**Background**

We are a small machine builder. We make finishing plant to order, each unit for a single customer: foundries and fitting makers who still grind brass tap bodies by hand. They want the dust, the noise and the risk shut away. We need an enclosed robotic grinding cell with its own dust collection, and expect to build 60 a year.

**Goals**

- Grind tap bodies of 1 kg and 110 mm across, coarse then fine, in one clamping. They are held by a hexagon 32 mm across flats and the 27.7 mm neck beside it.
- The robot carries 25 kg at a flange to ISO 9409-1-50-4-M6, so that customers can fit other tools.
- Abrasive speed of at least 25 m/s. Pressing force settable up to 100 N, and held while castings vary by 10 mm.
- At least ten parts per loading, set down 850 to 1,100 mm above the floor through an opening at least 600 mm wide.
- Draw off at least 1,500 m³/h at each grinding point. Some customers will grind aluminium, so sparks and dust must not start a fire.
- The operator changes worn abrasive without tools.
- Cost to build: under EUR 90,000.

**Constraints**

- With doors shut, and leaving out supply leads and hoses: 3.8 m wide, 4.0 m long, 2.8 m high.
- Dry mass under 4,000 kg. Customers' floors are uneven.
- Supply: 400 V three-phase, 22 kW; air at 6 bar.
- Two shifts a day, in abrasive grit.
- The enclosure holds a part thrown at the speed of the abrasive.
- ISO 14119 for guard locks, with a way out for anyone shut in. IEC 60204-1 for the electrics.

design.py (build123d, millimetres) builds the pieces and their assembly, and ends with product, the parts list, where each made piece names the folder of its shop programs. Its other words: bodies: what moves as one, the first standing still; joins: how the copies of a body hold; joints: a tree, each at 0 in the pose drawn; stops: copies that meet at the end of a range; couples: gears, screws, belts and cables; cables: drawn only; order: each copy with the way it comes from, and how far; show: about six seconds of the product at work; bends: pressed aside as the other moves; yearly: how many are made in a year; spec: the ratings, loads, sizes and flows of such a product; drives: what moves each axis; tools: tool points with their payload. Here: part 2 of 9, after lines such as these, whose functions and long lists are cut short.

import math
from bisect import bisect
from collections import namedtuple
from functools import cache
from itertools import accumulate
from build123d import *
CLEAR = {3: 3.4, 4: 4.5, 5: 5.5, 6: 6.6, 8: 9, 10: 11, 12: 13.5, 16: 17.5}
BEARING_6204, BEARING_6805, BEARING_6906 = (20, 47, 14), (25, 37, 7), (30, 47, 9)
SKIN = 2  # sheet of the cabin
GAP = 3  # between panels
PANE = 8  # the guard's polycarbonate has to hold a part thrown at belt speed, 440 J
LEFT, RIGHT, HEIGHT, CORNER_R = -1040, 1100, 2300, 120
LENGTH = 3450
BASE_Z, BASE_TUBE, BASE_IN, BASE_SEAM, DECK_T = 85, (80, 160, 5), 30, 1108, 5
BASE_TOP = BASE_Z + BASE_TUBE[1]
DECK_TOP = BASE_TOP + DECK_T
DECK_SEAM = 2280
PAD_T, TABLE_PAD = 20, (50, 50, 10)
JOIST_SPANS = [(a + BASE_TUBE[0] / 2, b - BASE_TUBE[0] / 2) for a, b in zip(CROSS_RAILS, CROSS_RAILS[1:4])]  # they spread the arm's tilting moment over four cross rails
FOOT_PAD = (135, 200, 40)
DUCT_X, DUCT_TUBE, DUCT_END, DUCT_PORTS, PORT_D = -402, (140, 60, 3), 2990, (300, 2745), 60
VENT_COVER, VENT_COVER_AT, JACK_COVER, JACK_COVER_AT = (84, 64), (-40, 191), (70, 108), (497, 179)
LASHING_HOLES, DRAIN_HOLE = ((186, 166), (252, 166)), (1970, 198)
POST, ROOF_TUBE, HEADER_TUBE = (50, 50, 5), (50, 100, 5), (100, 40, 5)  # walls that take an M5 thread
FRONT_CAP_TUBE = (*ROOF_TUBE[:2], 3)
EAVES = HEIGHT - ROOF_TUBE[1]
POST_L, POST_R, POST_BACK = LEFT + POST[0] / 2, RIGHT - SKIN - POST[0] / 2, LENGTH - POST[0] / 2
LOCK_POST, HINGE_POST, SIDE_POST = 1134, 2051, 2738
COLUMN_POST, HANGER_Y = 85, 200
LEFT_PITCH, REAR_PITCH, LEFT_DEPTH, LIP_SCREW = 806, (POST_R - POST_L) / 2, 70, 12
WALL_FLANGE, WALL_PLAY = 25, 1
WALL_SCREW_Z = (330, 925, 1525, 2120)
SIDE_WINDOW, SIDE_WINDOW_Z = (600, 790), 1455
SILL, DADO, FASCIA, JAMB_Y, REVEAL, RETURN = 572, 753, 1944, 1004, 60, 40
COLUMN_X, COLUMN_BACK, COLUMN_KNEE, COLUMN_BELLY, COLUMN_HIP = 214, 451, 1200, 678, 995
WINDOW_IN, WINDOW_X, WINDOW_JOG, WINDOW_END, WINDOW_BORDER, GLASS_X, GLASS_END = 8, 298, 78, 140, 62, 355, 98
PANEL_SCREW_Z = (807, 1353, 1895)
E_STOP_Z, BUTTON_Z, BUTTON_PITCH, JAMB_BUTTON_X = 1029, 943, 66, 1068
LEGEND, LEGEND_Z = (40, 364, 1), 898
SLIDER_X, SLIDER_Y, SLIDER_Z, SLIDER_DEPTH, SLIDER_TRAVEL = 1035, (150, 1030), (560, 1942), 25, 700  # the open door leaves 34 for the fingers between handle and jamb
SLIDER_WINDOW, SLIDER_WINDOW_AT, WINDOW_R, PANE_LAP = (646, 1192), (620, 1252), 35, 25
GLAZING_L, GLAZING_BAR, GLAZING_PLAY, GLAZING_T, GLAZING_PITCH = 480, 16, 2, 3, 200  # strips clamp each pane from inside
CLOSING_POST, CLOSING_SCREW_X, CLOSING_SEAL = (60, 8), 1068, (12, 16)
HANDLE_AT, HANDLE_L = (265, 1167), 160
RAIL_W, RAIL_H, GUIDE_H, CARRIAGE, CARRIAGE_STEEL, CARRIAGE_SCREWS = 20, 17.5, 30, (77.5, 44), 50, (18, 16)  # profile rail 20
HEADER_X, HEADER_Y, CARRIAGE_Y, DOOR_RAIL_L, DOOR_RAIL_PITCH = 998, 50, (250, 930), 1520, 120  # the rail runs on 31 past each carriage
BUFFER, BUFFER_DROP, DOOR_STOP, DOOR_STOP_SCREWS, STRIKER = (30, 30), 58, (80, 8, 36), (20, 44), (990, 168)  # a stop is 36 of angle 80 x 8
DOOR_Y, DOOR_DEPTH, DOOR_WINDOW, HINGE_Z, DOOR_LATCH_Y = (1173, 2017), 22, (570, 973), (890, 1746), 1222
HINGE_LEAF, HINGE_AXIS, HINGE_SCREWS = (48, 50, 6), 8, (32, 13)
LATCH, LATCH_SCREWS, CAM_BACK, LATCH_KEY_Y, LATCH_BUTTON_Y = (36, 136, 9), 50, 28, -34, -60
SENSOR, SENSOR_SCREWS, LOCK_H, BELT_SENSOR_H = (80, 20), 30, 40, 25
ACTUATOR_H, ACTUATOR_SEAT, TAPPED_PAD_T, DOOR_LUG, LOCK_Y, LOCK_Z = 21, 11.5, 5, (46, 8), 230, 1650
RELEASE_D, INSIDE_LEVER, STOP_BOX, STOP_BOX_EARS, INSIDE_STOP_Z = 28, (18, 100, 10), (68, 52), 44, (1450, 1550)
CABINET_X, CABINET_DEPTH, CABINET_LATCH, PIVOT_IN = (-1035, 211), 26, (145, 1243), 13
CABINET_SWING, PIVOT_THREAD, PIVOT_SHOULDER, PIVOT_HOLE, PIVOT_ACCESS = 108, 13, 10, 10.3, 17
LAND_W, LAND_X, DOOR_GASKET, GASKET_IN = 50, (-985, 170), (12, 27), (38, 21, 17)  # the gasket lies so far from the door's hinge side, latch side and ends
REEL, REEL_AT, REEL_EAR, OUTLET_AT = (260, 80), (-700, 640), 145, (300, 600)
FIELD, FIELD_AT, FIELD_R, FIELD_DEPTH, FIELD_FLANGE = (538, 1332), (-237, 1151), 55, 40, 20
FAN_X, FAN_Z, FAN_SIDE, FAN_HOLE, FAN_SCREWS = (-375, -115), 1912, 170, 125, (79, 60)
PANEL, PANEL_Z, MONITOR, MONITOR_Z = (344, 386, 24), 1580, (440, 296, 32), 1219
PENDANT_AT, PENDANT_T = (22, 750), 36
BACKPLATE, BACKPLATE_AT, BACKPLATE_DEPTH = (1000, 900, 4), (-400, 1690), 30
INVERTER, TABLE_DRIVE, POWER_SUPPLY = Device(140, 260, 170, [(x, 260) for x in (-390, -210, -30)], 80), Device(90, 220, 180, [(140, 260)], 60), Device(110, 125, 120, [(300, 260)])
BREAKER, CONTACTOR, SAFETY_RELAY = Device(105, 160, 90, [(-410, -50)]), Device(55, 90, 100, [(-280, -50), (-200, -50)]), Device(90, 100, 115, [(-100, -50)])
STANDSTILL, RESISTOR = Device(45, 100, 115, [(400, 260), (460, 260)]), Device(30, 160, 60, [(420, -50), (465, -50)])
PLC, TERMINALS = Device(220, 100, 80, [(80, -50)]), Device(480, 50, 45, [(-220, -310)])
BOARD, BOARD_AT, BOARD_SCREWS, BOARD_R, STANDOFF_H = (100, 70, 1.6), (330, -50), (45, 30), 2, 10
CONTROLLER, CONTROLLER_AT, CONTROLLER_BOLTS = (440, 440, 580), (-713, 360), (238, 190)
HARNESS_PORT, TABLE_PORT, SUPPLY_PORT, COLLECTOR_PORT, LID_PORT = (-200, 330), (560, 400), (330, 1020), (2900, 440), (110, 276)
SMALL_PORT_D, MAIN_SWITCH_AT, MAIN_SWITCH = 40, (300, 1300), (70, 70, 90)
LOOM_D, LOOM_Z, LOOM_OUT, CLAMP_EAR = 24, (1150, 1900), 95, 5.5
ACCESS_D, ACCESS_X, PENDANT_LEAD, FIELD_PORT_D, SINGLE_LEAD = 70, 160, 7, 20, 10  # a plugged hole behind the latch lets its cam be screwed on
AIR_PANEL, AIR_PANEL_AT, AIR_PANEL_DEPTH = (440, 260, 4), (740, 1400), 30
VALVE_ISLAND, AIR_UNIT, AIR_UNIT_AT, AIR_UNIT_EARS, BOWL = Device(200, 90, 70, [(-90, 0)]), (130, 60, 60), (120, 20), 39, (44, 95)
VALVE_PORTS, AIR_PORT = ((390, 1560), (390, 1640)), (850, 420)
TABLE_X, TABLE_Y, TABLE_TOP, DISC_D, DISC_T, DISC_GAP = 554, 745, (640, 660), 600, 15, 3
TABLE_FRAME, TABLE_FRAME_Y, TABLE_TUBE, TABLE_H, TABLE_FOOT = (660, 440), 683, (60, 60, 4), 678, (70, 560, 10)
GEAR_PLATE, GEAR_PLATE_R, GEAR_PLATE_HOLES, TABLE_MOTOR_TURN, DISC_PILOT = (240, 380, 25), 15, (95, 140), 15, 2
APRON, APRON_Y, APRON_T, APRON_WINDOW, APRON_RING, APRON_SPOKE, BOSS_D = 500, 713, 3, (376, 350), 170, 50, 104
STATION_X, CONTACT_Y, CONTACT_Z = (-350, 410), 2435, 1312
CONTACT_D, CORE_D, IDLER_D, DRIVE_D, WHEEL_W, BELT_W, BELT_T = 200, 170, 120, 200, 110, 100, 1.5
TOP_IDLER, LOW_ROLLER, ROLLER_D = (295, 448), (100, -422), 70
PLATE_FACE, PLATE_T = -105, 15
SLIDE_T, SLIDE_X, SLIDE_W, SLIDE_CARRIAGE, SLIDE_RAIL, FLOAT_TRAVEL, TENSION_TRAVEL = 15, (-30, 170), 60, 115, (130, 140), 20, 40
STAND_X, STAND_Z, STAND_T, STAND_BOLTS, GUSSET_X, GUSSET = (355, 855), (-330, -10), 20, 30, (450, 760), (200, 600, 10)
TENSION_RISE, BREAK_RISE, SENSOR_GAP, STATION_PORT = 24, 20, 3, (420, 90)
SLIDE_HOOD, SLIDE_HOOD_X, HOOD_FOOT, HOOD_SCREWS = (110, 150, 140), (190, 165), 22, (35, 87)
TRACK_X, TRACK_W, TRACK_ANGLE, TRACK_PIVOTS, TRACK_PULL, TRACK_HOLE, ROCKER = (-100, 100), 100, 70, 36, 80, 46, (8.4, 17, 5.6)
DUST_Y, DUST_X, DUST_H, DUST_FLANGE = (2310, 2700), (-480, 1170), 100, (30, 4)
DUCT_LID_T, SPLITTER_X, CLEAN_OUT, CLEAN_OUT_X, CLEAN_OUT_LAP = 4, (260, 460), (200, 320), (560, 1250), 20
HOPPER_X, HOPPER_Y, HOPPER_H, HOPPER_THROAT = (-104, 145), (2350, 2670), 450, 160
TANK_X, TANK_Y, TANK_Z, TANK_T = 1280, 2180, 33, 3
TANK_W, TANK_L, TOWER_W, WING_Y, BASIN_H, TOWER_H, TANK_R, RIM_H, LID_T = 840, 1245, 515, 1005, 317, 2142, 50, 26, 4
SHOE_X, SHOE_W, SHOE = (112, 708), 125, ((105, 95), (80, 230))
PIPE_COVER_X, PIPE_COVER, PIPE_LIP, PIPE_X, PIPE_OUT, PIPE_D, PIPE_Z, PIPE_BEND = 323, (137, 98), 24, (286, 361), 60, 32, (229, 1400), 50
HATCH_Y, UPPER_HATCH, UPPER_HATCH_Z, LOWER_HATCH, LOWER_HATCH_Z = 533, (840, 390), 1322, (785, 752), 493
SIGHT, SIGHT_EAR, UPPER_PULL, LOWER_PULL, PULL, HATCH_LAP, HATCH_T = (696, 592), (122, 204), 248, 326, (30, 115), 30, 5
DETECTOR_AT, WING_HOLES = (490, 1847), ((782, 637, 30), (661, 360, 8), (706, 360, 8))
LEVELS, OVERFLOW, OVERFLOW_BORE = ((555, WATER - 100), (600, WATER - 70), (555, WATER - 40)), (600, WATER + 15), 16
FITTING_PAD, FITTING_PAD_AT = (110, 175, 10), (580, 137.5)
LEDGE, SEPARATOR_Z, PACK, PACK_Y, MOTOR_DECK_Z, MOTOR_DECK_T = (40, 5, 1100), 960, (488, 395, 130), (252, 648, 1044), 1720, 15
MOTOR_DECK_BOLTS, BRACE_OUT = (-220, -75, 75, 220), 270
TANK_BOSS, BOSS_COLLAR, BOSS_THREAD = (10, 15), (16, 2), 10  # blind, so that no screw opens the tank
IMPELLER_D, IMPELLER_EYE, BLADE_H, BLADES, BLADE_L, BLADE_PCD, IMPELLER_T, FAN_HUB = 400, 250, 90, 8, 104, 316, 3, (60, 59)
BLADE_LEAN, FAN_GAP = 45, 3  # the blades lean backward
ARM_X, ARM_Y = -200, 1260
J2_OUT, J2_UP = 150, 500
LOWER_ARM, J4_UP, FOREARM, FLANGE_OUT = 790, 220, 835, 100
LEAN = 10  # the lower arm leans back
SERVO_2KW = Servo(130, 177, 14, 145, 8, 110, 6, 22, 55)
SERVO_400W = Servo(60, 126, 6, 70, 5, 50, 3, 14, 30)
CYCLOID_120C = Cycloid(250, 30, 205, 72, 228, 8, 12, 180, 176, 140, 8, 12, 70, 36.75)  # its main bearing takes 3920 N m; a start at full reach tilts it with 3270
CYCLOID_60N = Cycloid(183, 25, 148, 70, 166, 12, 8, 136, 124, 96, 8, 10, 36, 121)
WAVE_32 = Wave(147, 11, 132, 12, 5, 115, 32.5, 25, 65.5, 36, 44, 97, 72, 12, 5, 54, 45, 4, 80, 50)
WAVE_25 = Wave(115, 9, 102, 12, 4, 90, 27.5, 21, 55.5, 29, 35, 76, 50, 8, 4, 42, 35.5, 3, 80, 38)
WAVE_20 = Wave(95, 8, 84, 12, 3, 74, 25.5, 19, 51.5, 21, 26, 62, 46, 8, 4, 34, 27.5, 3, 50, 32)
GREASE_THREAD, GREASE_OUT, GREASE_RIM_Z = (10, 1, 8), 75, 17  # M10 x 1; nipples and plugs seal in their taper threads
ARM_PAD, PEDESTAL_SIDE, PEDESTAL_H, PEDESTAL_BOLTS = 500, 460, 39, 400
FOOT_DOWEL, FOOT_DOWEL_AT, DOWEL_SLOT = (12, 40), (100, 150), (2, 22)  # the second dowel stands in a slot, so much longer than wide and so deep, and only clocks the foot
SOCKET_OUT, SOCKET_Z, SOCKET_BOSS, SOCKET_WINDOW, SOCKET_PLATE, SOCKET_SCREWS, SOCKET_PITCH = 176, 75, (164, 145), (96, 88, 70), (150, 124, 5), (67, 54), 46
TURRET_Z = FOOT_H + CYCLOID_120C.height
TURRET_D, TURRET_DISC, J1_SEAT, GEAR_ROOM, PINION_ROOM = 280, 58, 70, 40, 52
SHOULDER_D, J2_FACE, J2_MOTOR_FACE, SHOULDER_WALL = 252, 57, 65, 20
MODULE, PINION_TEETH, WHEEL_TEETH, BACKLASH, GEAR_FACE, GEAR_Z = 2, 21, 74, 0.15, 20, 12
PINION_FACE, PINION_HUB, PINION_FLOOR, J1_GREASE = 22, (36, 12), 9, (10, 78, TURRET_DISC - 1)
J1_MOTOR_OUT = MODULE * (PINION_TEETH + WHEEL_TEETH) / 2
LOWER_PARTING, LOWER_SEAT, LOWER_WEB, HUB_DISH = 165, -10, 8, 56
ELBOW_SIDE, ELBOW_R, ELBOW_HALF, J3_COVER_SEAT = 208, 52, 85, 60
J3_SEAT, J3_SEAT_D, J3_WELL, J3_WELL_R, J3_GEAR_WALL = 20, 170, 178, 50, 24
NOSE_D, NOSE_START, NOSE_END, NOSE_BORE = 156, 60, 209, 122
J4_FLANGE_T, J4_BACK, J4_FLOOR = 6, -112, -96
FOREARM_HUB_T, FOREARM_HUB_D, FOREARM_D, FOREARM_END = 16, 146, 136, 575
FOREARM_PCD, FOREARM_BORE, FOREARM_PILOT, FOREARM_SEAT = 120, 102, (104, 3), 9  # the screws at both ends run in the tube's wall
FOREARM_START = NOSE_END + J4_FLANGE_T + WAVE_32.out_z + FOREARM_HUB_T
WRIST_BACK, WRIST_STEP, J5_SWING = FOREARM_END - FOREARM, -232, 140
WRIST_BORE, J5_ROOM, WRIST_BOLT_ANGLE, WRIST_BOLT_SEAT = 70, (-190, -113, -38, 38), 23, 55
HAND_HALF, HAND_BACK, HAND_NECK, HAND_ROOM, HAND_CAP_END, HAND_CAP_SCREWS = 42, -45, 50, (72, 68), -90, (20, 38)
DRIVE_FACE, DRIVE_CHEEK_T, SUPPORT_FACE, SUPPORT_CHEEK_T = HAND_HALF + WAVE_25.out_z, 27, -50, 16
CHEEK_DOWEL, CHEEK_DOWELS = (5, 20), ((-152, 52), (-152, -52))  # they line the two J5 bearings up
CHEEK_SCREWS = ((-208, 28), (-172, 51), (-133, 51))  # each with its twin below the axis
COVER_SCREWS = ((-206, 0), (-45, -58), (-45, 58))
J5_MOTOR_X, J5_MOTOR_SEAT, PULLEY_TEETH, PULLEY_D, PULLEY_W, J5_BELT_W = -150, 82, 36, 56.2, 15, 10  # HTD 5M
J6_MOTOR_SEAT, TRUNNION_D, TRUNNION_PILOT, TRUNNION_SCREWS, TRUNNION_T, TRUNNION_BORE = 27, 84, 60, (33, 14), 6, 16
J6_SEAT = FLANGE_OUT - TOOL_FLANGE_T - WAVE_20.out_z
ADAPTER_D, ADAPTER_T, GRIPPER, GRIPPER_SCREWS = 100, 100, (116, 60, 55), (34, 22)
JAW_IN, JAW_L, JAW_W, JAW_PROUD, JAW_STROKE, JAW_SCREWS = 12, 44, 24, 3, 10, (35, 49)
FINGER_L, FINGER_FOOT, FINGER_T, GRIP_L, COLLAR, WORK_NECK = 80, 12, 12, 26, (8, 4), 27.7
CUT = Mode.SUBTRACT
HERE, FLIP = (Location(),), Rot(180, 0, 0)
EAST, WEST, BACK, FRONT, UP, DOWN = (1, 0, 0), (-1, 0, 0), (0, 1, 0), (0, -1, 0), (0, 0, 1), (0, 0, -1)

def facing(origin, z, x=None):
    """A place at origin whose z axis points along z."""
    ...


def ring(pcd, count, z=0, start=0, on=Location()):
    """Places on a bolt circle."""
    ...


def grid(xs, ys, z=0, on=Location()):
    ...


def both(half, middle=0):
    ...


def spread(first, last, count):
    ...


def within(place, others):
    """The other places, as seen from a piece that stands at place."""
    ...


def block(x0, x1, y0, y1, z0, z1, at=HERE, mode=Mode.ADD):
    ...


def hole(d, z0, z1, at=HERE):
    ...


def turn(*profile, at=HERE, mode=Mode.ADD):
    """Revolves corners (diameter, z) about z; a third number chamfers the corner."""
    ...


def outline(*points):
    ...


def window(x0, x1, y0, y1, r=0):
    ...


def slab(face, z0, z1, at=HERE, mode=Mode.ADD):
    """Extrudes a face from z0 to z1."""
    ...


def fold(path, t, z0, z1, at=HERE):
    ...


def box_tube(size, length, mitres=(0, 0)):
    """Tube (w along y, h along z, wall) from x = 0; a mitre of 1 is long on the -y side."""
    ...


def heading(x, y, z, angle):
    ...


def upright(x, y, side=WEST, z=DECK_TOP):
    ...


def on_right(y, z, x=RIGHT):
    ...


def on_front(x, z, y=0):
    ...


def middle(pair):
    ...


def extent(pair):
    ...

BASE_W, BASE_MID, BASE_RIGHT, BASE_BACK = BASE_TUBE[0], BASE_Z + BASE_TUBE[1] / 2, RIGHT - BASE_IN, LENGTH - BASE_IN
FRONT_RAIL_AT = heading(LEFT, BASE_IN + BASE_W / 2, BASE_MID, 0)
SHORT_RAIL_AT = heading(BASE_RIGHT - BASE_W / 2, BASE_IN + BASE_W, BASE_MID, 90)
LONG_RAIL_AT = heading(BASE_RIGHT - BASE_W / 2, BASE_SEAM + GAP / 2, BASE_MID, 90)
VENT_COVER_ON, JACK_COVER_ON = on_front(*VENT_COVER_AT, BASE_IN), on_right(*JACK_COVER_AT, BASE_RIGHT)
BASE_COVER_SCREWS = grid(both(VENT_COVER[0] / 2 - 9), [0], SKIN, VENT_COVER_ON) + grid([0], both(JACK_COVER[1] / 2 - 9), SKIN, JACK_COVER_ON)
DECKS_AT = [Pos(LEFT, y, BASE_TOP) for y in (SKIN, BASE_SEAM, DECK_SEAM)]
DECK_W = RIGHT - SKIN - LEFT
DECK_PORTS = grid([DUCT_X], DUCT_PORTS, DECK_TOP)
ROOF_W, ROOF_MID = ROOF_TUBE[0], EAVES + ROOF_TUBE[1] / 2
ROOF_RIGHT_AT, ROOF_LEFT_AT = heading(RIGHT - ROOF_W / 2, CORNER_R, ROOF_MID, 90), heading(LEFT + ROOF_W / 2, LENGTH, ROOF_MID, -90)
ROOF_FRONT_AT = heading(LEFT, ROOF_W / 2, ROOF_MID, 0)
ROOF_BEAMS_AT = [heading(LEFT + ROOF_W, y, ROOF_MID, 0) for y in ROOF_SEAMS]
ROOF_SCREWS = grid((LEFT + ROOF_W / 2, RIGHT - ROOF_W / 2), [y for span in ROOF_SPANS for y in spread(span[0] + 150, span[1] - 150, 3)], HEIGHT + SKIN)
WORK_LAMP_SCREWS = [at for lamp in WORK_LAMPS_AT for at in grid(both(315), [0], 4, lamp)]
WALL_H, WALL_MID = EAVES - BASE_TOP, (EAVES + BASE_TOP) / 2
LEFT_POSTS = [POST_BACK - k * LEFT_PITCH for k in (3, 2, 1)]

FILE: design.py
WALL_POSTS_AT = [upright(POST_L, y) for y in LEFT_POSTS[::-1]] + [upright(POST_L + REAR_PITCH, POST_BACK, BACK)]
WALL_PANEL_H, WALL_PANEL_MID = EAVES - DECK_TOP - 2 * WALL_PLAY, (EAVES + DECK_TOP) / 2
LEFT_PANELS_AT = [facing((LEFT - SKIN, y + LEFT_PITCH / 2, WALL_PANEL_MID), WEST, FRONT) for y in LEFT_POSTS]
REAR_PANELS_AT = [facing((POST_L + k * REAR_PITCH, LENGTH + SKIN, WALL_PANEL_MID), BACK, WEST) for k in (0.5, 1.5)]
CABINET_SIDE_L = LEFT_POSTS[0] - LIP_SCREW
CABINET_SIDE_AT = facing((LEFT - LEFT_DEPTH, CABINET_SIDE_L / 2, WALL_MID), WEST, FRONT)
SIDE_WINDOW_AT = LEFT_PANELS_AT[0] * Pos(0, SIDE_WINDOW_Z - WALL_PANEL_MID, -SKIN) * FLIP


def lip_screws(pitch, on=Location()):
    return grid(both(pitch / 2 - LIP_SCREW), [z - WALL_PANEL_MID for z in WALL_SCREW_Z], 0, on)


def round_window(on, size, left, right):
    """Places on the edges of an opening, with y pointing away from it: one at each end, and those listed along its sides."""
    x, y = size[0] / 2, size[1] / 2
    return [on * heading(*at) for at in [(0, y, 0, 0), (0, -y, 0, 180), *[(-x, v, 0, 90) for v in left], *[(x, v, 0, -90) for v in right]]]


WALL_SCREWS = [s for at in LEFT_PANELS_AT for s in lip_screws(LEFT_PITCH, at)] + [s for at in REAR_PANELS_AT for s in lip_screws(REAR_PITCH, at)]
PANEL_SCREWS = [on_right(y, z) for y in (LOCK_POST, HINGE_POST, SIDE_POST, POST_BACK) for z in PANEL_SCREW_Z]
DOOR_Z = (DADO + GAP, FASCIA - GAP)
LOCK_PANEL_AT, BLACK_PANEL_AT = on_right(JAMB_Y, DOOR_Z[0], RIGHT - SKIN), on_right(DOOR_Y[1] + GAP, DOOR_Z[0], RIGHT - SKIN)
JAMB_AT = Pos(RIGHT - SKIN - REVEAL, JAMB_Y, SILL)
LEGEND_AT, JAMB_STOP_AT = on_front(JAMB_BUTTON_X, LEGEND_Z, JAMB_Y), on_front(JAMB_BUTTON_X, E_STOP_Z, JAMB_Y)
JAMB_BUTTONS_AT = [on_front(JAMB_BUTTON_X, BUTTON_Z - k * BUTTON_PITCH, JAMB_Y) for k in range(4)]

DOOR_AT = on_right(middle(DOOR_Y), middle(DOOR_Z))
HINGE_Y = DOOR_Y[1] + GAP / 2
HINGES_AT = [Pos(RIGHT + HINGE_AXIS, HINGE_Y, z) for z in HINGE_Z]
LEAF_SCREWS, HINGE_POST_SCREWS = ([on_right(HINGE_Y + side * HINGE_SCREWS[0], z + dz, RIGHT + HINGE_LEAF[2]) for z in HINGE_Z for dz in both(HINGE_SCREWS[1])] for side in (-1, 1))
LATCHES_AT = [on_right(DOOR_LATCH_Y, middle(DOOR_Z)), on_front(*CABINET_LATCH)]
LATCH_FIXINGS = [at * Pos(0, y, -SKIN) * FLIP for at in LATCHES_AT for y in both(LATCH_SCREWS)]
KEEPER_AT = on_right(LOCK_POST + POST[0] / 2, middle(DOOR_Z), RIGHT - CAM_BACK)

SLIDER_AT = on_right(middle(SLIDER_Y), middle(SLIDER_Z), SLIDER_X)
SLIDER_WINDOW_ON = on_right(*SLIDER_WINDOW_AT, SLIDER_X)
CLOSING_POST_AT = on_front(RIGHT - WINDOW_IN - SKIN - PANE - CLOSING_POST[0] / 2, (SILL + FASCIA) / 2, WINDOW_END - SKIN)
CLOSING_SCREWS = [facing((CLOSING_SCREW_X, WINDOW_END, z), BACK) for z in spread(SILL + 126, FASCIA - 126, 5)]
CLOSING_SEAL_AT = facing((SLIDER_X - CLOSING_SEAL[0] / 2 - 1, WINDOW_END - SKIN, (SILL + FASCIA) / 2), BACK)
CORNER_GLASS = (RIGHT - CORNER_R - GLASS_X, FASCIA - SILL - 2 * WINDOW_BORDER)
GLAZING_AT = {"Sliding": round_window(SLIDER_WINDOW_ON * Pos(0, 0, -SKIN) * FLIP, SLIDER_WINDOW, (-288, 422), both(300)),  # the handle's screws lie between two
              "Service": round_window(DOOR_AT * Pos(0, 0, -SKIN) * FLIP, DOOR_WINDOW, both(245), both(245)),
              "Side": round_window(SIDE_WINDOW_AT, SIDE_WINDOW, [0], [0]),
              "Corner": round_window(facing((GLASS_X + CORNER_GLASS[0] / 2, WINDOW_IN + SKIN, (SILL + FASCIA) / 2), BACK), CORNER_GLASS, both(300), [])}
GLAZING_SCREWS = grid((-GLAZING_PITCH, 0, GLAZING_PITCH), [PANE_LAP + GLAZING_PLAY + GLAZING_BAR / 2])
HANDLE_ON = on_right(*HANDLE_AT, SLIDER_X)
HANDLE_SCREWS = [HANDLE_ON * Pos(0, y, -SKIN) * FLIP for y in both(HANDLE_L / 2)]
HEADER_Z = SLIDER_Z[1] + GUIDE_H
HEADER_AT = heading(HEADER_X, HEADER_Y, HEADER_Z + HEADER_TUBE[1] / 2, 90)
DOOR_RAIL_AT = facing((HEADER_X, middle(CARRIAGE_Y) + SLIDER_TRAVEL / 2, HEADER_Z), DOWN, BACK)
DOOR_RAIL_HOLES = [k * DOOR_RAIL_PITCH for k in range(-6, 7)]
DOOR_CARRIAGES_AT = [facing((HEADER_X, y, HEADER_Z), DOWN, BACK) for y in CARRIAGE_Y]
DOOR_CARRIAGE_SCREWS = [s for at in DOOR_CARRIAGES_AT for s in grid(both(CARRIAGE_SCREWS[0]), both(CARRIAGE_SCREWS[1]), GUIDE_H + SKIN, at)]
DOOR_STOPS_AT = [Pos(STRIKER[0], STRIKER[1] - BUFFER[1], HEADER_Z) * FLIP, Pos(SLIDER_X - BUFFER[0] / 2, SLIDER_Y[1] + SLIDER_TRAVEL + BUFFER[1], HEADER_Z) * Rot(0, 180, 0)]
BUFFER_ON, DOOR_STOP_HOLES = on_front(0, BUFFER_DROP), grid([0], DOOR_STOP_SCREWS, DOOR_STOP[1])
DOOR_STOP_FIXINGS = [at * on for at in DOOR_STOPS_AT for on in DOOR_STOP_HOLES]
STRIKER_AT = facing((SLIDER_X - SKIN - SENSOR[0] / 2, STRIKER[1], SLIDER_Z[1] - SKIN - DOOR_LUG[0] + SENSOR[1] / 2), BACK)
GUARD_LOCKS_AT = [facing((POST_R - 13, LOCK_POST + POST[0] / 2, LOCK_Z), BACK, UP), facing((HEADER_X - HEADER_TUBE[0] / 2, LOCK_Y, HEADER_Z + 12), WEST)]
DOOR_LUG_AT = heading(HEADER_X - HEADER_TUBE[0] / 2 - LOCK_H / 2, LOCK_Y, SLIDER_Z[1], 90)
TAPPED_PADS_AT = [facing((RIGHT - SKIN, DOOR_Y[0] + 2 * SKIN + SENSOR[1] / 2, LOCK_Z), WEST, UP),  # on the service door, the cabinet door and the column post
                  facing((CABINET_X[0] + LOOM_OUT, SKIN, LOOM_Z[0]), BACK), on_front(LEFT + POST[0] + SENSOR[0] / 2, LOOM_Z[1], COLUMN_POST + TAPPED_PAD_T)]
ACTUATORS_AT = [TAPPED_PADS_AT[0] * Pos(0, 0, TAPPED_PAD_T), DOOR_LUG_AT * Pos(0, 0, DOOR_LUG[1])]
STOP_BOXES_AT = [facing((POST_R - POST[0] / 2, HINGE_POST, INSIDE_STOP_Z[0]), WEST, UP), facing((POST_L + REAR_PITCH, POST_BACK - POST[0] / 2, INSIDE_STOP_Z[1]), FRONT, UP)]
STOP_BOX_SCREWS = [at for box in STOP_BOXES_AT for at in grid(both(STOP_BOX_EARS), [0], CLAMP_EAR, box)]
LOOM_CLAMPS_AT = [at * Pos(0, 0, TAPPED_PAD_T) for at in TAPPED_PADS_AT[1:]]

CABINET_Z = (DECK_TOP + GAP, EAVES - GAP)
CABINET_DOOR_AT = on_front(middle(CABINET_X), middle(CABINET_Z))
PIVOT = (CABINET_X[0] + PIVOT_IN, PIVOT_IN)
PIVOTS_AT = [facing((*PIVOT, DECK_TOP), UP), facing((*PIVOT, EAVES), DOWN)]
FIELD_ON = facing((FIELD_AT[0], SKIN, FIELD_AT[1]), BACK, WEST)
FIELD_FLOOR = SKIN + FIELD_DEPTH
PANEL_AT, MONITOR_AT = on_front(FIELD_AT[0], PANEL_Z, FIELD_FLOOR), on_front(FIELD_AT[0], MONITOR_Z, FIELD_FLOOR)
PENDANT_ON = on_front(FIELD_AT[0] + PENDANT_AT[0], PENDANT_AT[1], FIELD_FLOOR)
HOOK_AT, PENDANT_STOP_AT = PENDANT_ON * Pos(0, 120, 0), PENDANT_ON * Pos(100, 162, PENDANT_T)
PANEL_STOP_AT = PANEL_AT * Pos(-108, -139, PANEL[2])
PANEL_SWITCHES_AT = grid((-28, 34, 96), [-142], PANEL[2], PANEL_AT)
SCREEN_FIXINGS = (140, 110)
FIELD_SCREWS = [s * FLIP for at in (PANEL_AT, MONITOR_AT) for s in grid(both(SCREEN_FIXINGS[0]), both(SCREEN_FIXINGS[1]), -SKIN, at)] + \
               [s * FLIP for s in grid(both(20), [0], -SKIN, HOOK_AT)]
PANEL_STATIONS = [at * Pos(0, 0, -PANEL[2]) for at in [PANEL_STOP_AT] + PANEL_SWITCHES_AT]
FIELD_PORTS = [PANEL_AT, MONITOR_AT, PENDANT_ON * Pos(80, -195, 0)]
FILTER_FANS_AT = [on_front(x, FAN_Z) for x in FAN_X]
OUTLET_ON = facing((LEFT - LEFT_DEPTH, *OUTLET_AT), WEST, FRONT)
FILTER_FAN_SCREWS, OUTLET_SCREWS = ([s * FLIP for at in places for s in grid(both(FAN_SCREWS[0]), both(FAN_SCREWS[1]), -SKIN, at)] for places in (FILTER_FANS_AT, [OUTLET_ON]))
REEL_ON = facing((REEL_AT[0], SKIN + TAPPED_PAD_T, REEL_AT[1]), BACK)
LANDS_AT = [facing((middle(LAND_X), CABINET_DEPTH, z), BACK) for z in (DECK_TOP + LAND_W / 2, EAVES - SKIN - LAND_W / 2)]
ACCESS_ON = facing((ACCESS_X, COLUMN_BACK, CABINET_LATCH[1]), BACK)

COLUMN_WALL_AT, COLUMN_BACK_AT = Pos(COLUMN_X, CABINET_DEPTH, DECK_TOP), Pos(LEFT - LEFT_DEPTH + SKIN, COLUMN_BACK, DECK_TOP)
BACKPLATE_ON = on_front(*BACKPLATE_AT, COLUMN_BACK - SKIN - BACKPLATE_DEPTH)
DEVICES = (INVERTER, TABLE_DRIVE, POWER_SUPPLY, BREAKER, CONTACTOR, SAFETY_RELAY, PLC, TERMINALS, STANDSTILL, RESISTOR)
DEVICE_SCREWS = [BACKPLATE_ON * Pos(x, y + dy, 3) for d in DEVICES for x, y in d.places for dy in both(d.h / 2 + 9)]
STANDOFFS_AT = grid(both(BOARD_SCREWS[0], BOARD_AT[0]), both(BOARD_SCREWS[1], BOARD_AT[1]), 0, BACKPLATE_ON)
CONTROLLER_ON = Pos(*CONTROLLER_AT, DECK_TOP)
CONTROLLER_SCREWS = grid(both(CONTROLLER_BOLTS[0]), both(CONTROLLER_BOLTS[1]), 4, CONTROLLER_ON)
SUPPLY_GLAND_AT, AIR_ENTRY_ON, *VALVE_ENTRIES_ON = (facing((LEFT - LEFT_DEPTH, *at), WEST, FRONT) for at in (SUPPLY_PORT, AIR_PORT, *VALVE_PORTS))
AIR_PANEL_ON = facing((LEFT - LEFT_DEPTH - AIR_PANEL_DEPTH, *AIR_PANEL_AT), WEST, FRONT)
AIR_UNIT_ON = AIR_PANEL_ON * Pos(*AIR_UNIT_AT)
AIR_SCREWS = grid([0], both(VALVE_ISLAND.h / 2 + 9), 3, AIR_PANEL_ON * Pos(*VALVE_ISLAND.places[0])) + grid([0], both(AIR_UNIT_EARS), 3, AIR_UNIT_ON)
MAIN_SWITCH_ON = facing((LEFT - LEFT_DEPTH, *MAIN_SWITCH_AT), WEST, FRONT)


def devices_at(device):
    return [(AIR_PANEL_ON if device == VALVE_ISLAND else BACKPLATE_ON) * Pos(x, y, 0) for x, y in device.places]


def sensor_screws(places=HERE, z=0):
    return [s for at in places for s in grid(both(SENSOR_SCREWS), [0], z, at)]


# ---------------------------------------------------------------- places on turntable, stations and collector

TABLE_AT = Pos(TABLE_X, TABLE_FRAME_Y, DECK_TOP)
LEG_X, LEG_Y, TABLE_RAIL_Z = (TABLE_FRAME[0] - TABLE_TUBE[0]) / 2, (TABLE_FRAME[1] - TABLE_TUBE[0]) / 2, TABLE_H - TABLE_TUBE[1] / 2
TABLE_BOLTS = grid(both(LEG_X), both(TABLE_FOOT[1] / 2 - 25), TABLE_FOOT[2], TABLE_AT)
TABLE_GEAR_AT = heading(TABLE_X, TABLE_Y, DECK_TOP + TABLE_H - TABLE_TUBE[1], 180)
GEAR_PLATE_ON = Pos(0, TABLE_Y - TABLE_FRAME_Y)
TABLE_GREASE_ON = facing((GEAR_PLATE[0] / 2, 0, -GEAR_PLATE[2] / 2), EAST)
TABLE_MOTOR_ON = Pos(0, 0, -GEAR_PLATE[2]) * Rot(0, 0, TABLE_MOTOR_TURN)
DISC_AT = TABLE_GEAR_AT * Pos(0, 0, CYCLOID_60N.height - DISC_PILOT)
TABLE_TOP_H = CYCLOID_60N.height - DISC_PILOT + DISC_T - TABLE_TUBE[1]  # the top lies flush with the disc
APRON_AT = on_right(APRON_Y, DECK_TOP + TABLE_H - APRON / 2, TABLE_X + TABLE_FRAME[0] / 2 + SKIN)

STATIONS_AT = [facing((x, CONTACT_Y, CONTACT_Z), EAST) for x in STATION_X]
FLOAT_ON, TENSION_ON = Location(), Pos(*TOP_IDLER) * Rot(0, 0, -90)
PLATE_BACK, SLIDE_BACK, STAND_Y = PLATE_FACE - PLATE_T, PLATE_FACE + GUIDE_H, DECK_TOP + PAD_T + STAND_T - CONTACT_Z
STAND_ON = facing((middle(STAND_X), STAND_Y - STAND_T, middle(STAND_Z)), BACK, EAST)
STAND_HOLES = (extent(STAND_X) / 2 - STAND_BOLTS, extent(STAND_Z) / 2 - STAND_BOLTS)
SLIDE_RAIL_HOLES = (-60, 0, 60)
ROD_Z = GUIDE_H + SLIDE_T / 2
BEARING_Z = WHEEL_W / 2 - 5
SPACER_L = 2 * (BEARING_Z - BEARING_6204[2])  # the low roller is longer than the wheels by a second spacer
DUST_AT, DUST_L, DUST_WALL = Pos(DUST_X[0], middle(DUST_Y), DECK_TOP), extent(DUST_X), DUST_H - DUCT_LID_T
CLEAN_OUTS_ON, CLEAN_OUT_SCREWS = grid(CLEAN_OUT_X, [0]), [side / 2 + CLEAN_OUT_LAP / 2 for side in CLEAN_OUT]
DUST_PORT_AT = facing((TANK_X, middle(DUST_Y), DECK_TOP + DUST_H / 2), WEST)
DUST_FLANGE_AT = DUST_PORT_AT * Pos(0, 0, BOSS_COLLAR[1])
DUST_SCREWS = (extent(DUST_Y) / 2 + 16, DUST_H / 2 + 16)
HOPPERS_AT = [Pos(x + HOPPER_X[0], HOPPER_Y[0], DECK_TOP + DUST_H) for x in STATION_X]


def stations(*places):
    return [station * place for station in STATIONS_AT for place in places]


def cylinder_on(slide, stroke):
    return slide * Pos(SLIDE_X[1] + stroke + 12, 0, PLATE_FACE)


def cylinder_screws(slide, stroke, z=0):
    return grid((12, stroke + 36), both(27), z, cylinder_on(slide, stroke))


SLIDES_ON, SLIDES_BACK = (FLOAT_ON, TENSION_ON), (0, TENSION_RISE)  # where the slides stand, and how far that is from their outer ends
SLIDES = [(on * Pos(-back, 0), stroke) for on, back, stroke in zip(SLIDES_ON, SLIDES_BACK, (FLOAT_TRAVEL, TENSION_TRAVEL))]


def air_port(k):
    """On the barrel of a slide's cylinder, behind its piston."""
    on, stroke = SLIDES[k]
    return cylinder_on(on, stroke) * Pos(stroke + 38, 0, ROD_Z + 20)


ROLLER_ON = Pos(*LOW_ROLLER)
WHEELS_ON, NEAR_ENDS_ON = ((FLOAT_ON, TENSION_ON, ROLLER_ON * Pos(0, 0, out)) for out in (0, SPACER_L))
HOODS_ON = [on * Pos(x + SLIDE_HOOD[0] / 2, 0, PLATE_FACE) for on, x in zip(SLIDES_ON, SLIDE_HOOD_X)]
HOOD_FIXINGS = [at for on in HOODS_ON for at in grid(both(HOOD_SCREWS[0]), both(HOOD_SCREWS[1]), SKIN, on)]
TRACK_ON, TRACK_BACK = heading(*LOW_ROLLER, 0, TRACK_ANGLE), PLATE_FACE + ROCKER[2]
TRACK_SCREWS, TRACK_KNOBS_ON = grid([0], both(TRACK_PIVOTS)), grid(both(TRACK_PULL), [0])
AXLES_BACK = (SLIDE_BACK, SLIDE_BACK, TRACK_BACK)
BREAK_SWITCH_ON = TENSION_ON * heading(SLIDE_CARRIAGE - CARRIAGE_STEEL / 2 - BREAK_RISE, (CARRIAGE[1] + SENSOR[0]) / 2 + SENSOR_GAP, PLATE_FACE, 90)

TANK_AT = Pos(TANK_X, TANK_Y, TANK_Z)
UPPER_HATCH_ON, LOWER_HATCH_ON = (facing((TOWER_W, HATCH_Y, z), EAST) for z in (UPPER_HATCH_Z, LOWER_HATCH_Z))
HATCH_FACE = BOSS_COLLAR[1] + HATCH_T
DETECTOR_ON, DETECTOR_SCREWS = facing((TOWER_W + BOSS_COLLAR[1], *DETECTOR_AT), EAST), (both(45), [40])
SHOES_AT = [TANK_AT * heading(x, y, -TANK_Z, angle) for y, angle in ((0, 0), (TANK_L, 180)) for x in SHOE_X]
PIPE_COVER_H = TOWER_H - BASIN_H - 5
PIPE_COVER_ON = facing((PIPE_COVER_X, -BOSS_COLLAR[1], BASIN_H + PIPE_COVER_H / 2), FRONT)
PIPE_COVER_SCREWS = (both(PIPE_COVER[0] / 2 + PIPE_LIP - 9), spread(80 - PIPE_COVER_H / 2, PIPE_COVER_H / 2 - 80, 4))
FAN_ON = Pos(TOWER_W / 2, TANK_L / 2, MOTOR_DECK_Z + MOTOR_DECK_T) * FLIP
MOTOR_DECK_SCREWS = (both(TOWER_W / 2 - TANK_T - 24), MOTOR_DECK_BOLTS)
BLADES_ON = [at * Rot(0, 0, -BLADE_LEAN) for at in ring(BLADE_PCD, BLADES)]
LEDGES_ON = [heading(x, TANK_L / 2, z, angle) for z in (MOTOR_DECK_Z, SEPARATOR_Z) for x, angle in ((TANK_T, 0), (TOWER_W - TANK_T, 180))]
TANK_FITTINGS_ON = [facing((x, TANK_L, z), BACK) for x, z in ((300, 30), (380, 290))]  # drain, fill valve
FITTING_PAD_ON = facing((FITTING_PAD_AT[0], TANK_L, FITTING_PAD_AT[1]), BACK)
PAD_FITTINGS_ON = [facing((x, TANK_L + FITTING_PAD[2], z), BACK) for x, z in (*LEVELS, OVERFLOW)]
TANK_PORT = (COLLECTOR_PORT[0] - TANK_Y, 1900)
SMALL_PORTS = [on_right(*COLLECTOR_PORT), TANK_AT * facing((0, *TANK_PORT), WEST)]
HARNESS_ENTRY_ON, TABLE_ENTRY_ON = facing((HARNESS_PORT[0], COLUMN_BELLY, HARNESS_PORT[1]), BACK), on_right(*TABLE_PORT, COLUMN_X)


def hatch_screws(size, z=0, on=Location()):
    x, y = size[0] / 2 - 14, size[1] / 2 - 14
    return grid((-x, 0, x), both(y), z, on) + grid(both(x), [0], z, on)


TOWER_BOSSES_ON = (hatch_screws(UPPER_HATCH, 0, UPPER_HATCH_ON) + hatch_screws(LOWER_HATCH, 0, LOWER_HATCH_ON)
                   + grid(*DETECTOR_SCREWS, -BOSS_COLLAR[1], DETECTOR_ON) + grid(*PIPE_COVER_SCREWS, -BOSS_COLLAR[1], PIPE_COVER_ON))

INLET_BOSSES_ON = within(TANK_AT, grid(both(DUST_SCREWS[0]), both(DUST_SCREWS[1]), 0, DUST_PORT_AT))
EARTH_STUDS_AT = [BACKPLATE_ON * Pos(-220, -400), facing((CABINET_X[0] + 2 * LOOM_OUT, SKIN, LOOM_Z[0] - 200), BACK), TANK_AT * facing((0, TANK_PORT[0] + 80, 500), WEST)]


# ---------------------------------------------------------------- places on the arm

ARM_PAD_AT = Pos(ARM_X, ARM_Y, BASE_TOP)
JOISTS_AT = [[heading(x, span[0], BASE_MID, 90) for x in both(PEDESTAL_BOLTS / 2, ARM_X)] for span in JOIST_SPANS]
PEDESTAL_AT = ARM_PAD_AT * Pos(0, 0, DECK_T + PAD_T)
FOOT_AT = PEDESTAL_AT * Pos(0, 0, PEDESTAL_H) * Rot(0, 0, 90)  # x toward the belts, y toward the left wall
SOCKET_ON = facing((-SOCKET_OUT, 0, SOCKET_Z), WEST)
SOCKETS_ON = grid(both(SOCKET_PITCH / 2), [0])
FOOT_DOWELS = [Rot(0, 0, side) * Pos(*FOOT_DOWEL_AT) for side in (0, 180)]
TURRET_AT = FOOT_AT * Pos(0, 0, TURRET_Z)
J1_MOTOR_ON = Pos(-J1_MOTOR_OUT, 0, J1_SEAT) * FLIP
PINION_AT = TURRET_AT * J1_MOTOR_ON * Pos(0, 0, J1_SEAT - GEAR_Z - PINION_FACE) * Rot(0, 0, 180)
PINION_SCREW_ON, PULLEY_SCREW_ON = facing((0, SERVO_2KW.shaft / 2, -PINION_HUB[1] / 2), BACK), facing((0, SERVO_400W.shaft / 2, PULLEY_W / 2), BACK)
DRIFT_HOLES = grid([0], both(CYCLOID_120C.pcd / 2), TURRET_DISC)  # they hold the casting on the mill, and let a drift push the reducer off its pilot
J2_Z = J2_UP - TURRET_Z
J2_GEAR_ON, J2_MOTOR_ON = facing((J2_OUT, -J2_FACE, J2_Z), FRONT), facing((J2_OUT, J2_MOTOR_FACE, J2_Z), FRONT)
LEANING = Vector(-math.sin(math.radians(LEAN)), 0, math.cos(math.radians(LEAN)))
LOWER_AT = TURRET_AT * facing((J2_OUT, -LOWER_PARTING, J2_Z), FRONT, LEANING)
ELBOW_AT = FOOT_AT * Pos(Vector(J2_OUT, 0, J2_UP) + LEANING * LOWER_ARM)
J3_GEAR_ON, J3_MOTOR_ON, J3_COVER_ON = facing((0, -ELBOW_HALF, 0), FRONT), facing((0, J3_SEAT, 0), FRONT), facing((0, J3_COVER_SEAT, 0), BACK)
NOSE_ON, ELBOW_CAP_ON = facing((NOSE_END, 0, J4_UP), EAST), facing((NOSE_START, 0, J4_UP), WEST)
J4_AT = ELBOW_AT * NOSE_ON * Pos(0, 0, J4_FLANGE_T)
BRAKE_AT = J4_AT * Pos(0, 0, J4_BACK) * FLIP
FOREARM_AT = J4_AT * Pos(0, 0, WAVE_32.out_z + FOREARM_HUB_T)
FOREARM_L = FOREARM_END - FOREARM_START
WRIST_AT = ELBOW_AT * Pos(FOREARM, 0, J4_UP)
WRIST_BACK_ON = facing((WRIST_BACK, 0, 0), WEST)
DRIVE_ON, SUPPORT_ON = facing((0, DRIVE_FACE, 0), BACK), facing((0, SUPPORT_FACE, 0), FRONT)
J5_AT, J5_MOTOR_AT = WRIST_AT * DRIVE_ON * FLIP, WRIST_AT * DRIVE_ON * Pos(J5_MOTOR_X, 0, J5_MOTOR_SEAT - DRIVE_FACE)
PULLEY_Z = WAVE_25.length - WAVE_25.out_z - 1
PULLEY_AT = WRIST_AT * DRIVE_ON * Pos(0, 0, PULLEY_Z)
HAND_SIDE_ON, TRUNNION_ON, HAND_CAP_ON = facing((0, HAND_HALF, 0), FRONT), facing((0, -HAND_HALF, 0), FRONT), facing((HAND_BACK, 0, 0), WEST)
J6_ON, J6_MOTOR_ON = facing((J6_SEAT, 0, 0), EAST), facing((J6_MOTOR_SEAT, 0, 0), EAST)
J6_INPUT_AT = WRIST_AT * J6_ON * Pos(0, 0, WAVE_20.out_z + 1 - WAVE_20.length)
TOOL_AT = WRIST_AT * facing((FLANGE_OUT, 0, 0), EAST)
GRIPPER_AT = TOOL_AT * Pos(0, 0, ADAPTER_T)
JAWS_AT = [GRIPPER_AT * Rot(0, 0, side) for side in (0, 180)]
JAW_TOP = GRIPPER[2] + JAW_PROUD
WORK_AT = GRIPPER_AT * Pos(0, 0, JAW_TOP + FINGER_L - GRIP_L)


J1_GREASE_ON = grid(J1_GREASE[:1], both(J1_GREASE[1]), J1_GREASE[2])  # inlet, vent
J2_GREASE_ON, J3_GREASE_ON = (motor * Pos(0, -GREASE_OUT) * FLIP for motor in (J2_MOTOR_ON, J3_MOTOR_ON))
J1_GEAR_AT, J2_GEAR_AT, J3_GEAR_AT = TURRET_AT * FLIP, TURRET_AT * J2_GEAR_ON, ELBOW_AT * J3_GEAR_ON


def grease_outlet(gear, on=Location()):
    return on * facing((0, gear.od / 2, GREASE_RIM_Z), BACK)


def servo_bolts(motor, z=0, on=Location()):
    return ring(motor.pcd, 4, z, 45, on)


def case_bolts(gear, z=0, on=Location()):
    return ring(gear.pcd, gear.count, z, 180 / gear.count, on)


def output_bolts(gear, z=0, on=Location()):
    return ring(gear.out_pcd, gear.out_count, z, 22.5, on)


def output_dowels(gear, z=0, on=Location()):
    """A pilot centres each link on its reducer, and one dowel, midway between two bolts, clocks it."""
    return ring(gear.out_pcd, 1, z, 202.5 - 180 / gear.out_count, on)


def input_bolts(gear, z=0, on=Location()):
    return ring(gear.in_pcd, 6, z, 0, on)


def square_bolts(pitch, z=0, on=Location()):
    return grid(both(pitch / 2), both(pitch / 2), z, on)


def cover_bolts(z=0, on=Location()):
    return [on * Pos(x, y, z) for x, y in COVER_SCREWS]


def wrist_bolts(z=0, on=Location()):
    """Three above the J5 motor and three below it."""
    return [at for angle in (-WRIST_BOLT_ANGLE, 0, WRIST_BOLT_ANGLE) for at in ring(FOREARM_PCD, 2, z, 90 + angle, on)]


def cheek_bolts(z=0, on=Location()):
    return [on * Pos(x, y, z) for x, half in CHEEK_SCREWS for y in both(half)]


def cheek_dowels(z=0, on=Location()):
    return [on * Pos(x, y, z) for x, y in CHEEK_DOWELS]


def mirrored(halves, z=0, on=Location()):
    return grid(both(halves[0]), both(halves[1]), z, on)


# ---------------------------------------------------------------- base

def tap_wall(d, place, screws, reach=9):
    """Threads through a thin wall, under those of the screws that meet it."""
    hole(d, -reach, 0, within(place, screws))


def make_front_rail():
    with BuildPart() as rail:
        box_tube(BASE_TUBE, BASE_RIGHT - BASE_W - LEFT, (1, 0))
        tap_wall(4, FRONT_RAIL_AT, BASE_COVER_SCREWS)
        hole(25, -6, 0, within(FRONT_RAIL_AT, [VENT_COVER_ON]))  # vents the welded tube
    return rail.part


def make_short_rail():
    with BuildPart() as rail:
        box_tube(BASE_TUBE, BASE_SEAM - GAP / 2 - BASE_IN - BASE_W)
        tap_wall(4, SHORT_RAIL_AT, BASE_COVER_SCREWS)
        hole(13, -6, 0, within(SHORT_RAIL_AT, [on_right(y, z, BASE_RIGHT) for y, z in LASHING_HOLES]))
        hole(25, -6, 0, within(SHORT_RAIL_AT, [JACK_COVER_ON]))
    return rail.part


def make_long_rail():
    with BuildPart() as rail:
        box_tube(BASE_TUBE, BASE_BACK - BASE_SEAM - GAP / 2, (0, 1))
        hole(25, -6, 0, within(LONG_RAIL_AT, [on_right(*DRAIN_HOLE, BASE_RIGHT)]))
    return rail.part


def plain_tube(size, length, mitres=(0, 0)):
    with BuildPart() as tube:
        box_tube(size, length, mitres)
    return tube.part


def make_rear_rail():
    return plain_tube(BASE_TUBE, BASE_RIGHT - LEFT, (1, 1))


def make_left_rail():
    return plain_tube(BASE_TUBE, BASE_BACK - BASE_IN, (1, 1))


def make_cross_rail():
    return plain_tube(BASE_TUBE, BASE_RIGHT - LEFT - 2 * BASE_W)


def make_front_joist():
    return plain_tube(BASE_TUBE, extent(JOIST_SPANS[0]))


def make_middle_joist():
    return plain_tube(BASE_TUBE, extent(JOIST_SPANS[1]))


def make_rear_joist():
    return plain_tube(BASE_TUBE, extent(JOIST_SPANS[2]))


def rolled_corner(r, t, high):
    with BuildPart() as corner:
        fold([(0, -r), (r, -r, r - t), (r, 0)], t, 0, high)
    return corner.part


def make_base_corner():
    return rolled_corner(BASE_W, BASE_TUBE[2], BASE_TUBE[1])


def flat_plate(w, h, t, r=0, holes=(), d=0):
    with BuildPart() as plate:
        slab(window(*both(w / 2), *both(h / 2), r), 0, t)
        if holes:
            hole(d, 0, t, holes)
    return plate.part


def make_vent_cover():
    with BuildPart() as cover:
        add(flat_plate(*VENT_COVER, SKIN, 3, grid(both(VENT_COVER[0] / 2 - 9), [0]), CLEAR[4]))
        slab(window(-24, 24, -1.5, 1.5, 1), 0, SKIN, grid([0], spread(-21, 21, 7)), CUT)
    return cover.part


def make_jack_cover():
    return flat_plate(*JACK_COVER, SKIN, 3, grid([0], both(JACK_COVER[1] / 2 - 9)), CLEAR[4])


def make_foot_pad():
    return flat_plate(*FOOT_PAD, 0, HERE, 24)


def make_cable_duct():
    with BuildPart() as duct:
        box_tube(DUCT_TUBE, DUCT_END - BASE_IN)
        hole(50, 20, 40, grid([y - BASE_IN - SKIN for y in DUCT_PORTS], [0]))
    return duct.part


def make_duct_cap():
    return flat_plate(*DUCT_TUBE[:2], SKIN, 6)


def arm_pad_outline():
    return window(*both(ARM_PAD / 2), *both(ARM_PAD / 2), 20)


def make_front_deck():
    at, long = DECKS_AT[0], BASE_SEAM - SKIN
    with BuildPart() as deck:
        slab(outline((0, 0), (DECK_W, 0, CORNER_R - SKIN), (DECK_W, long), (0, long)), 0, DECK_T)
        hole(PORT_D, -DECK_T, 0, within(at, DECK_PORTS[:1]))
        hole(CLEAR[10], -20, 0, within(at, TABLE_BOLTS))
        tap_wall(5, at, CONTROLLER_SCREWS, 12)
        hole(PIVOT_HOLE, -DECK_T, 0, within(at, PIVOTS_AT[:1]))
        slab(arm_pad_outline(), 0, DECK_T, within(at, [ARM_PAD_AT]), CUT)
    return deck.part


def make_middle_deck():
    with BuildPart() as deck:
        block(0, DECK_W, 0, DECK_SEAM - BASE_SEAM, 0, DECK_T)
        slab(arm_pad_outline(), 0, DECK_T, within(DECKS_AT[1], [ARM_PAD_AT]), CUT)
    return deck.part


def make_rear_deck():
    with BuildPart() as deck:
        block(0, DECK_W, 0, LENGTH - DECK_SEAM, 0, DECK_T)
        hole(PORT_D, -DECK_T, 0, within(DECKS_AT[2], DECK_PORTS[1:]))
    return deck.part


def make_arm_pad():  # let into the deck, and welded on the cross rails and joists
    t = DECK_T + PAD_T
    with BuildPart() as pad:
        slab(arm_pad_outline(), 0, t)
        hole(16, 0, t, square_bolts(PEDESTAL_BOLTS))
        hole(200, 0, t)
    return pad.part


def make_station_pad():
    return flat_plate(extent(STAND_X) + 20, extent(STAND_Z) + 20, PAD_T, 20, mirrored(STAND_HOLES), 12)


def make_table_pad():  # gives a bolt of the table its thread under the deck
    return flat_plate(*TABLE_PAD, 5, HERE, 10)


def make_levelling_foot():
    with BuildPart() as foot:
        turn((0, 0), (120, 0), (120, 7, 2), (44, 16), (30, 20), (24, 20), (24, BASE_Z - 3, 2), (0, BASE_Z - 3))
    return foot.part


# ---------------------------------------------------------------- cabin frame

def post(at):
    """A post, tapped for the panels that lie on it"""
    with BuildPart() as tube:
        box_tube(POST, EAVES - DECK_TOP)
        tap_wall(5, at, WALL_SCREWS + PANEL_SCREWS)
        tap_wall(5, at, HINGE_POST_SCREWS, 15)
        tap_wall(4, at, sensor_screws(GUARD_LOCKS_AT[:1]))
        tap_wall(4, at, STOP_BOX_SCREWS, 12)
    return tube.part


def make_wall_post():
    return post(WALL_POSTS_AT[-1])


def make_column_post():
    return plain_tube(POST, EAVES - SKIN - DECK_TOP)


def make_lock_post():
    return post(upright(POST_R, LOCK_POST))


def make_hinge_post():
    return post(upright(POST_R, HINGE_POST))


def make_side_post():
    return post(upright(POST_R, SIDE_POST))


def make_left_corner_post():
    return post(upright(POST_L, POST_BACK))


def make_right_corner_post():
    return post(upright(POST_R, POST_BACK))


def make_front_cap():
    with BuildPart() as rail:
        box_tube(FRONT_CAP_TUBE, RIGHT - CORNER_R - LEFT)
        hole(PIVOT_HOLE, -5, 0, within(ROOF_FRONT_AT, PIVOTS_AT[1:]))
        hole(PIVOT_ACCESS, -FRONT_CAP_TUBE[1], 10 - FRONT_CAP_TUBE[1], within(ROOF_FRONT_AT, PIVOTS_AT[1:]))  # the pivot goes in from above
    return rail.part


def make_cap_end():
    return flat_plate(*ROOF_TUBE[:2], SKIN, 6)


def make_right_cap():
    with BuildPart() as rail:
        box_tube(ROOF_TUBE, LENGTH - CORNER_R, (0, 1))
        tap_wall(5, ROOF_RIGHT_AT, ROOF_SCREWS)
    return rail.part


def make_left_cap():
    with BuildPart() as rail:
        box_tube(ROOF_TUBE, LENGTH - ROOF_W, (1, 0))
        tap_wall(5, ROOF_LEFT_AT, ROOF_SCREWS)
    return rail.part


def make_rear_cap():
    return plain_tube(ROOF_TUBE, RIGHT - LEFT, (1, 1))


def make_cap_corner():
    return rolled_corner(CORNER_R, FRONT_CAP_TUBE[2], FRONT_CAP_TUBE[1])


def make_roof_beam():
    with BuildPart() as beam:
        box_tube(ROOF_TUBE, RIGHT - LEFT - 2 * ROOF_W)
        tap_wall(5, ROOF_BEAMS_AT[0], WORK_LAMP_SCREWS, 10)
    return beam.part


def make_door_header():
    with BuildPart() as header:
        box_tube(HEADER_TUBE, HINGE_POST + POST[0] / 2 - HEADER_Y)
        tap_wall(5, HEADER_AT, grid(DOOR_RAIL_HOLES, [0], 0, DOOR_RAIL_AT))
        tap_wall(5, HEADER_AT, DOOR_STOP_FIXINGS, 15)
        tap_wall(4, HEADER_AT, sensor_screws(GUARD_LOCKS_AT[1:]))
    return header.part


def make_header_hanger():
    return plain_tube(POST, EAVES - HEADER_Z)


def make_latch_keeper():
    with BuildPart() as keeper:
        slab(outline((0, -100), (36, -100, 6), (36, 100, 6), (0, 100)), 0, CAM_BACK - DOOR_DEPTH)
    return keeper.part
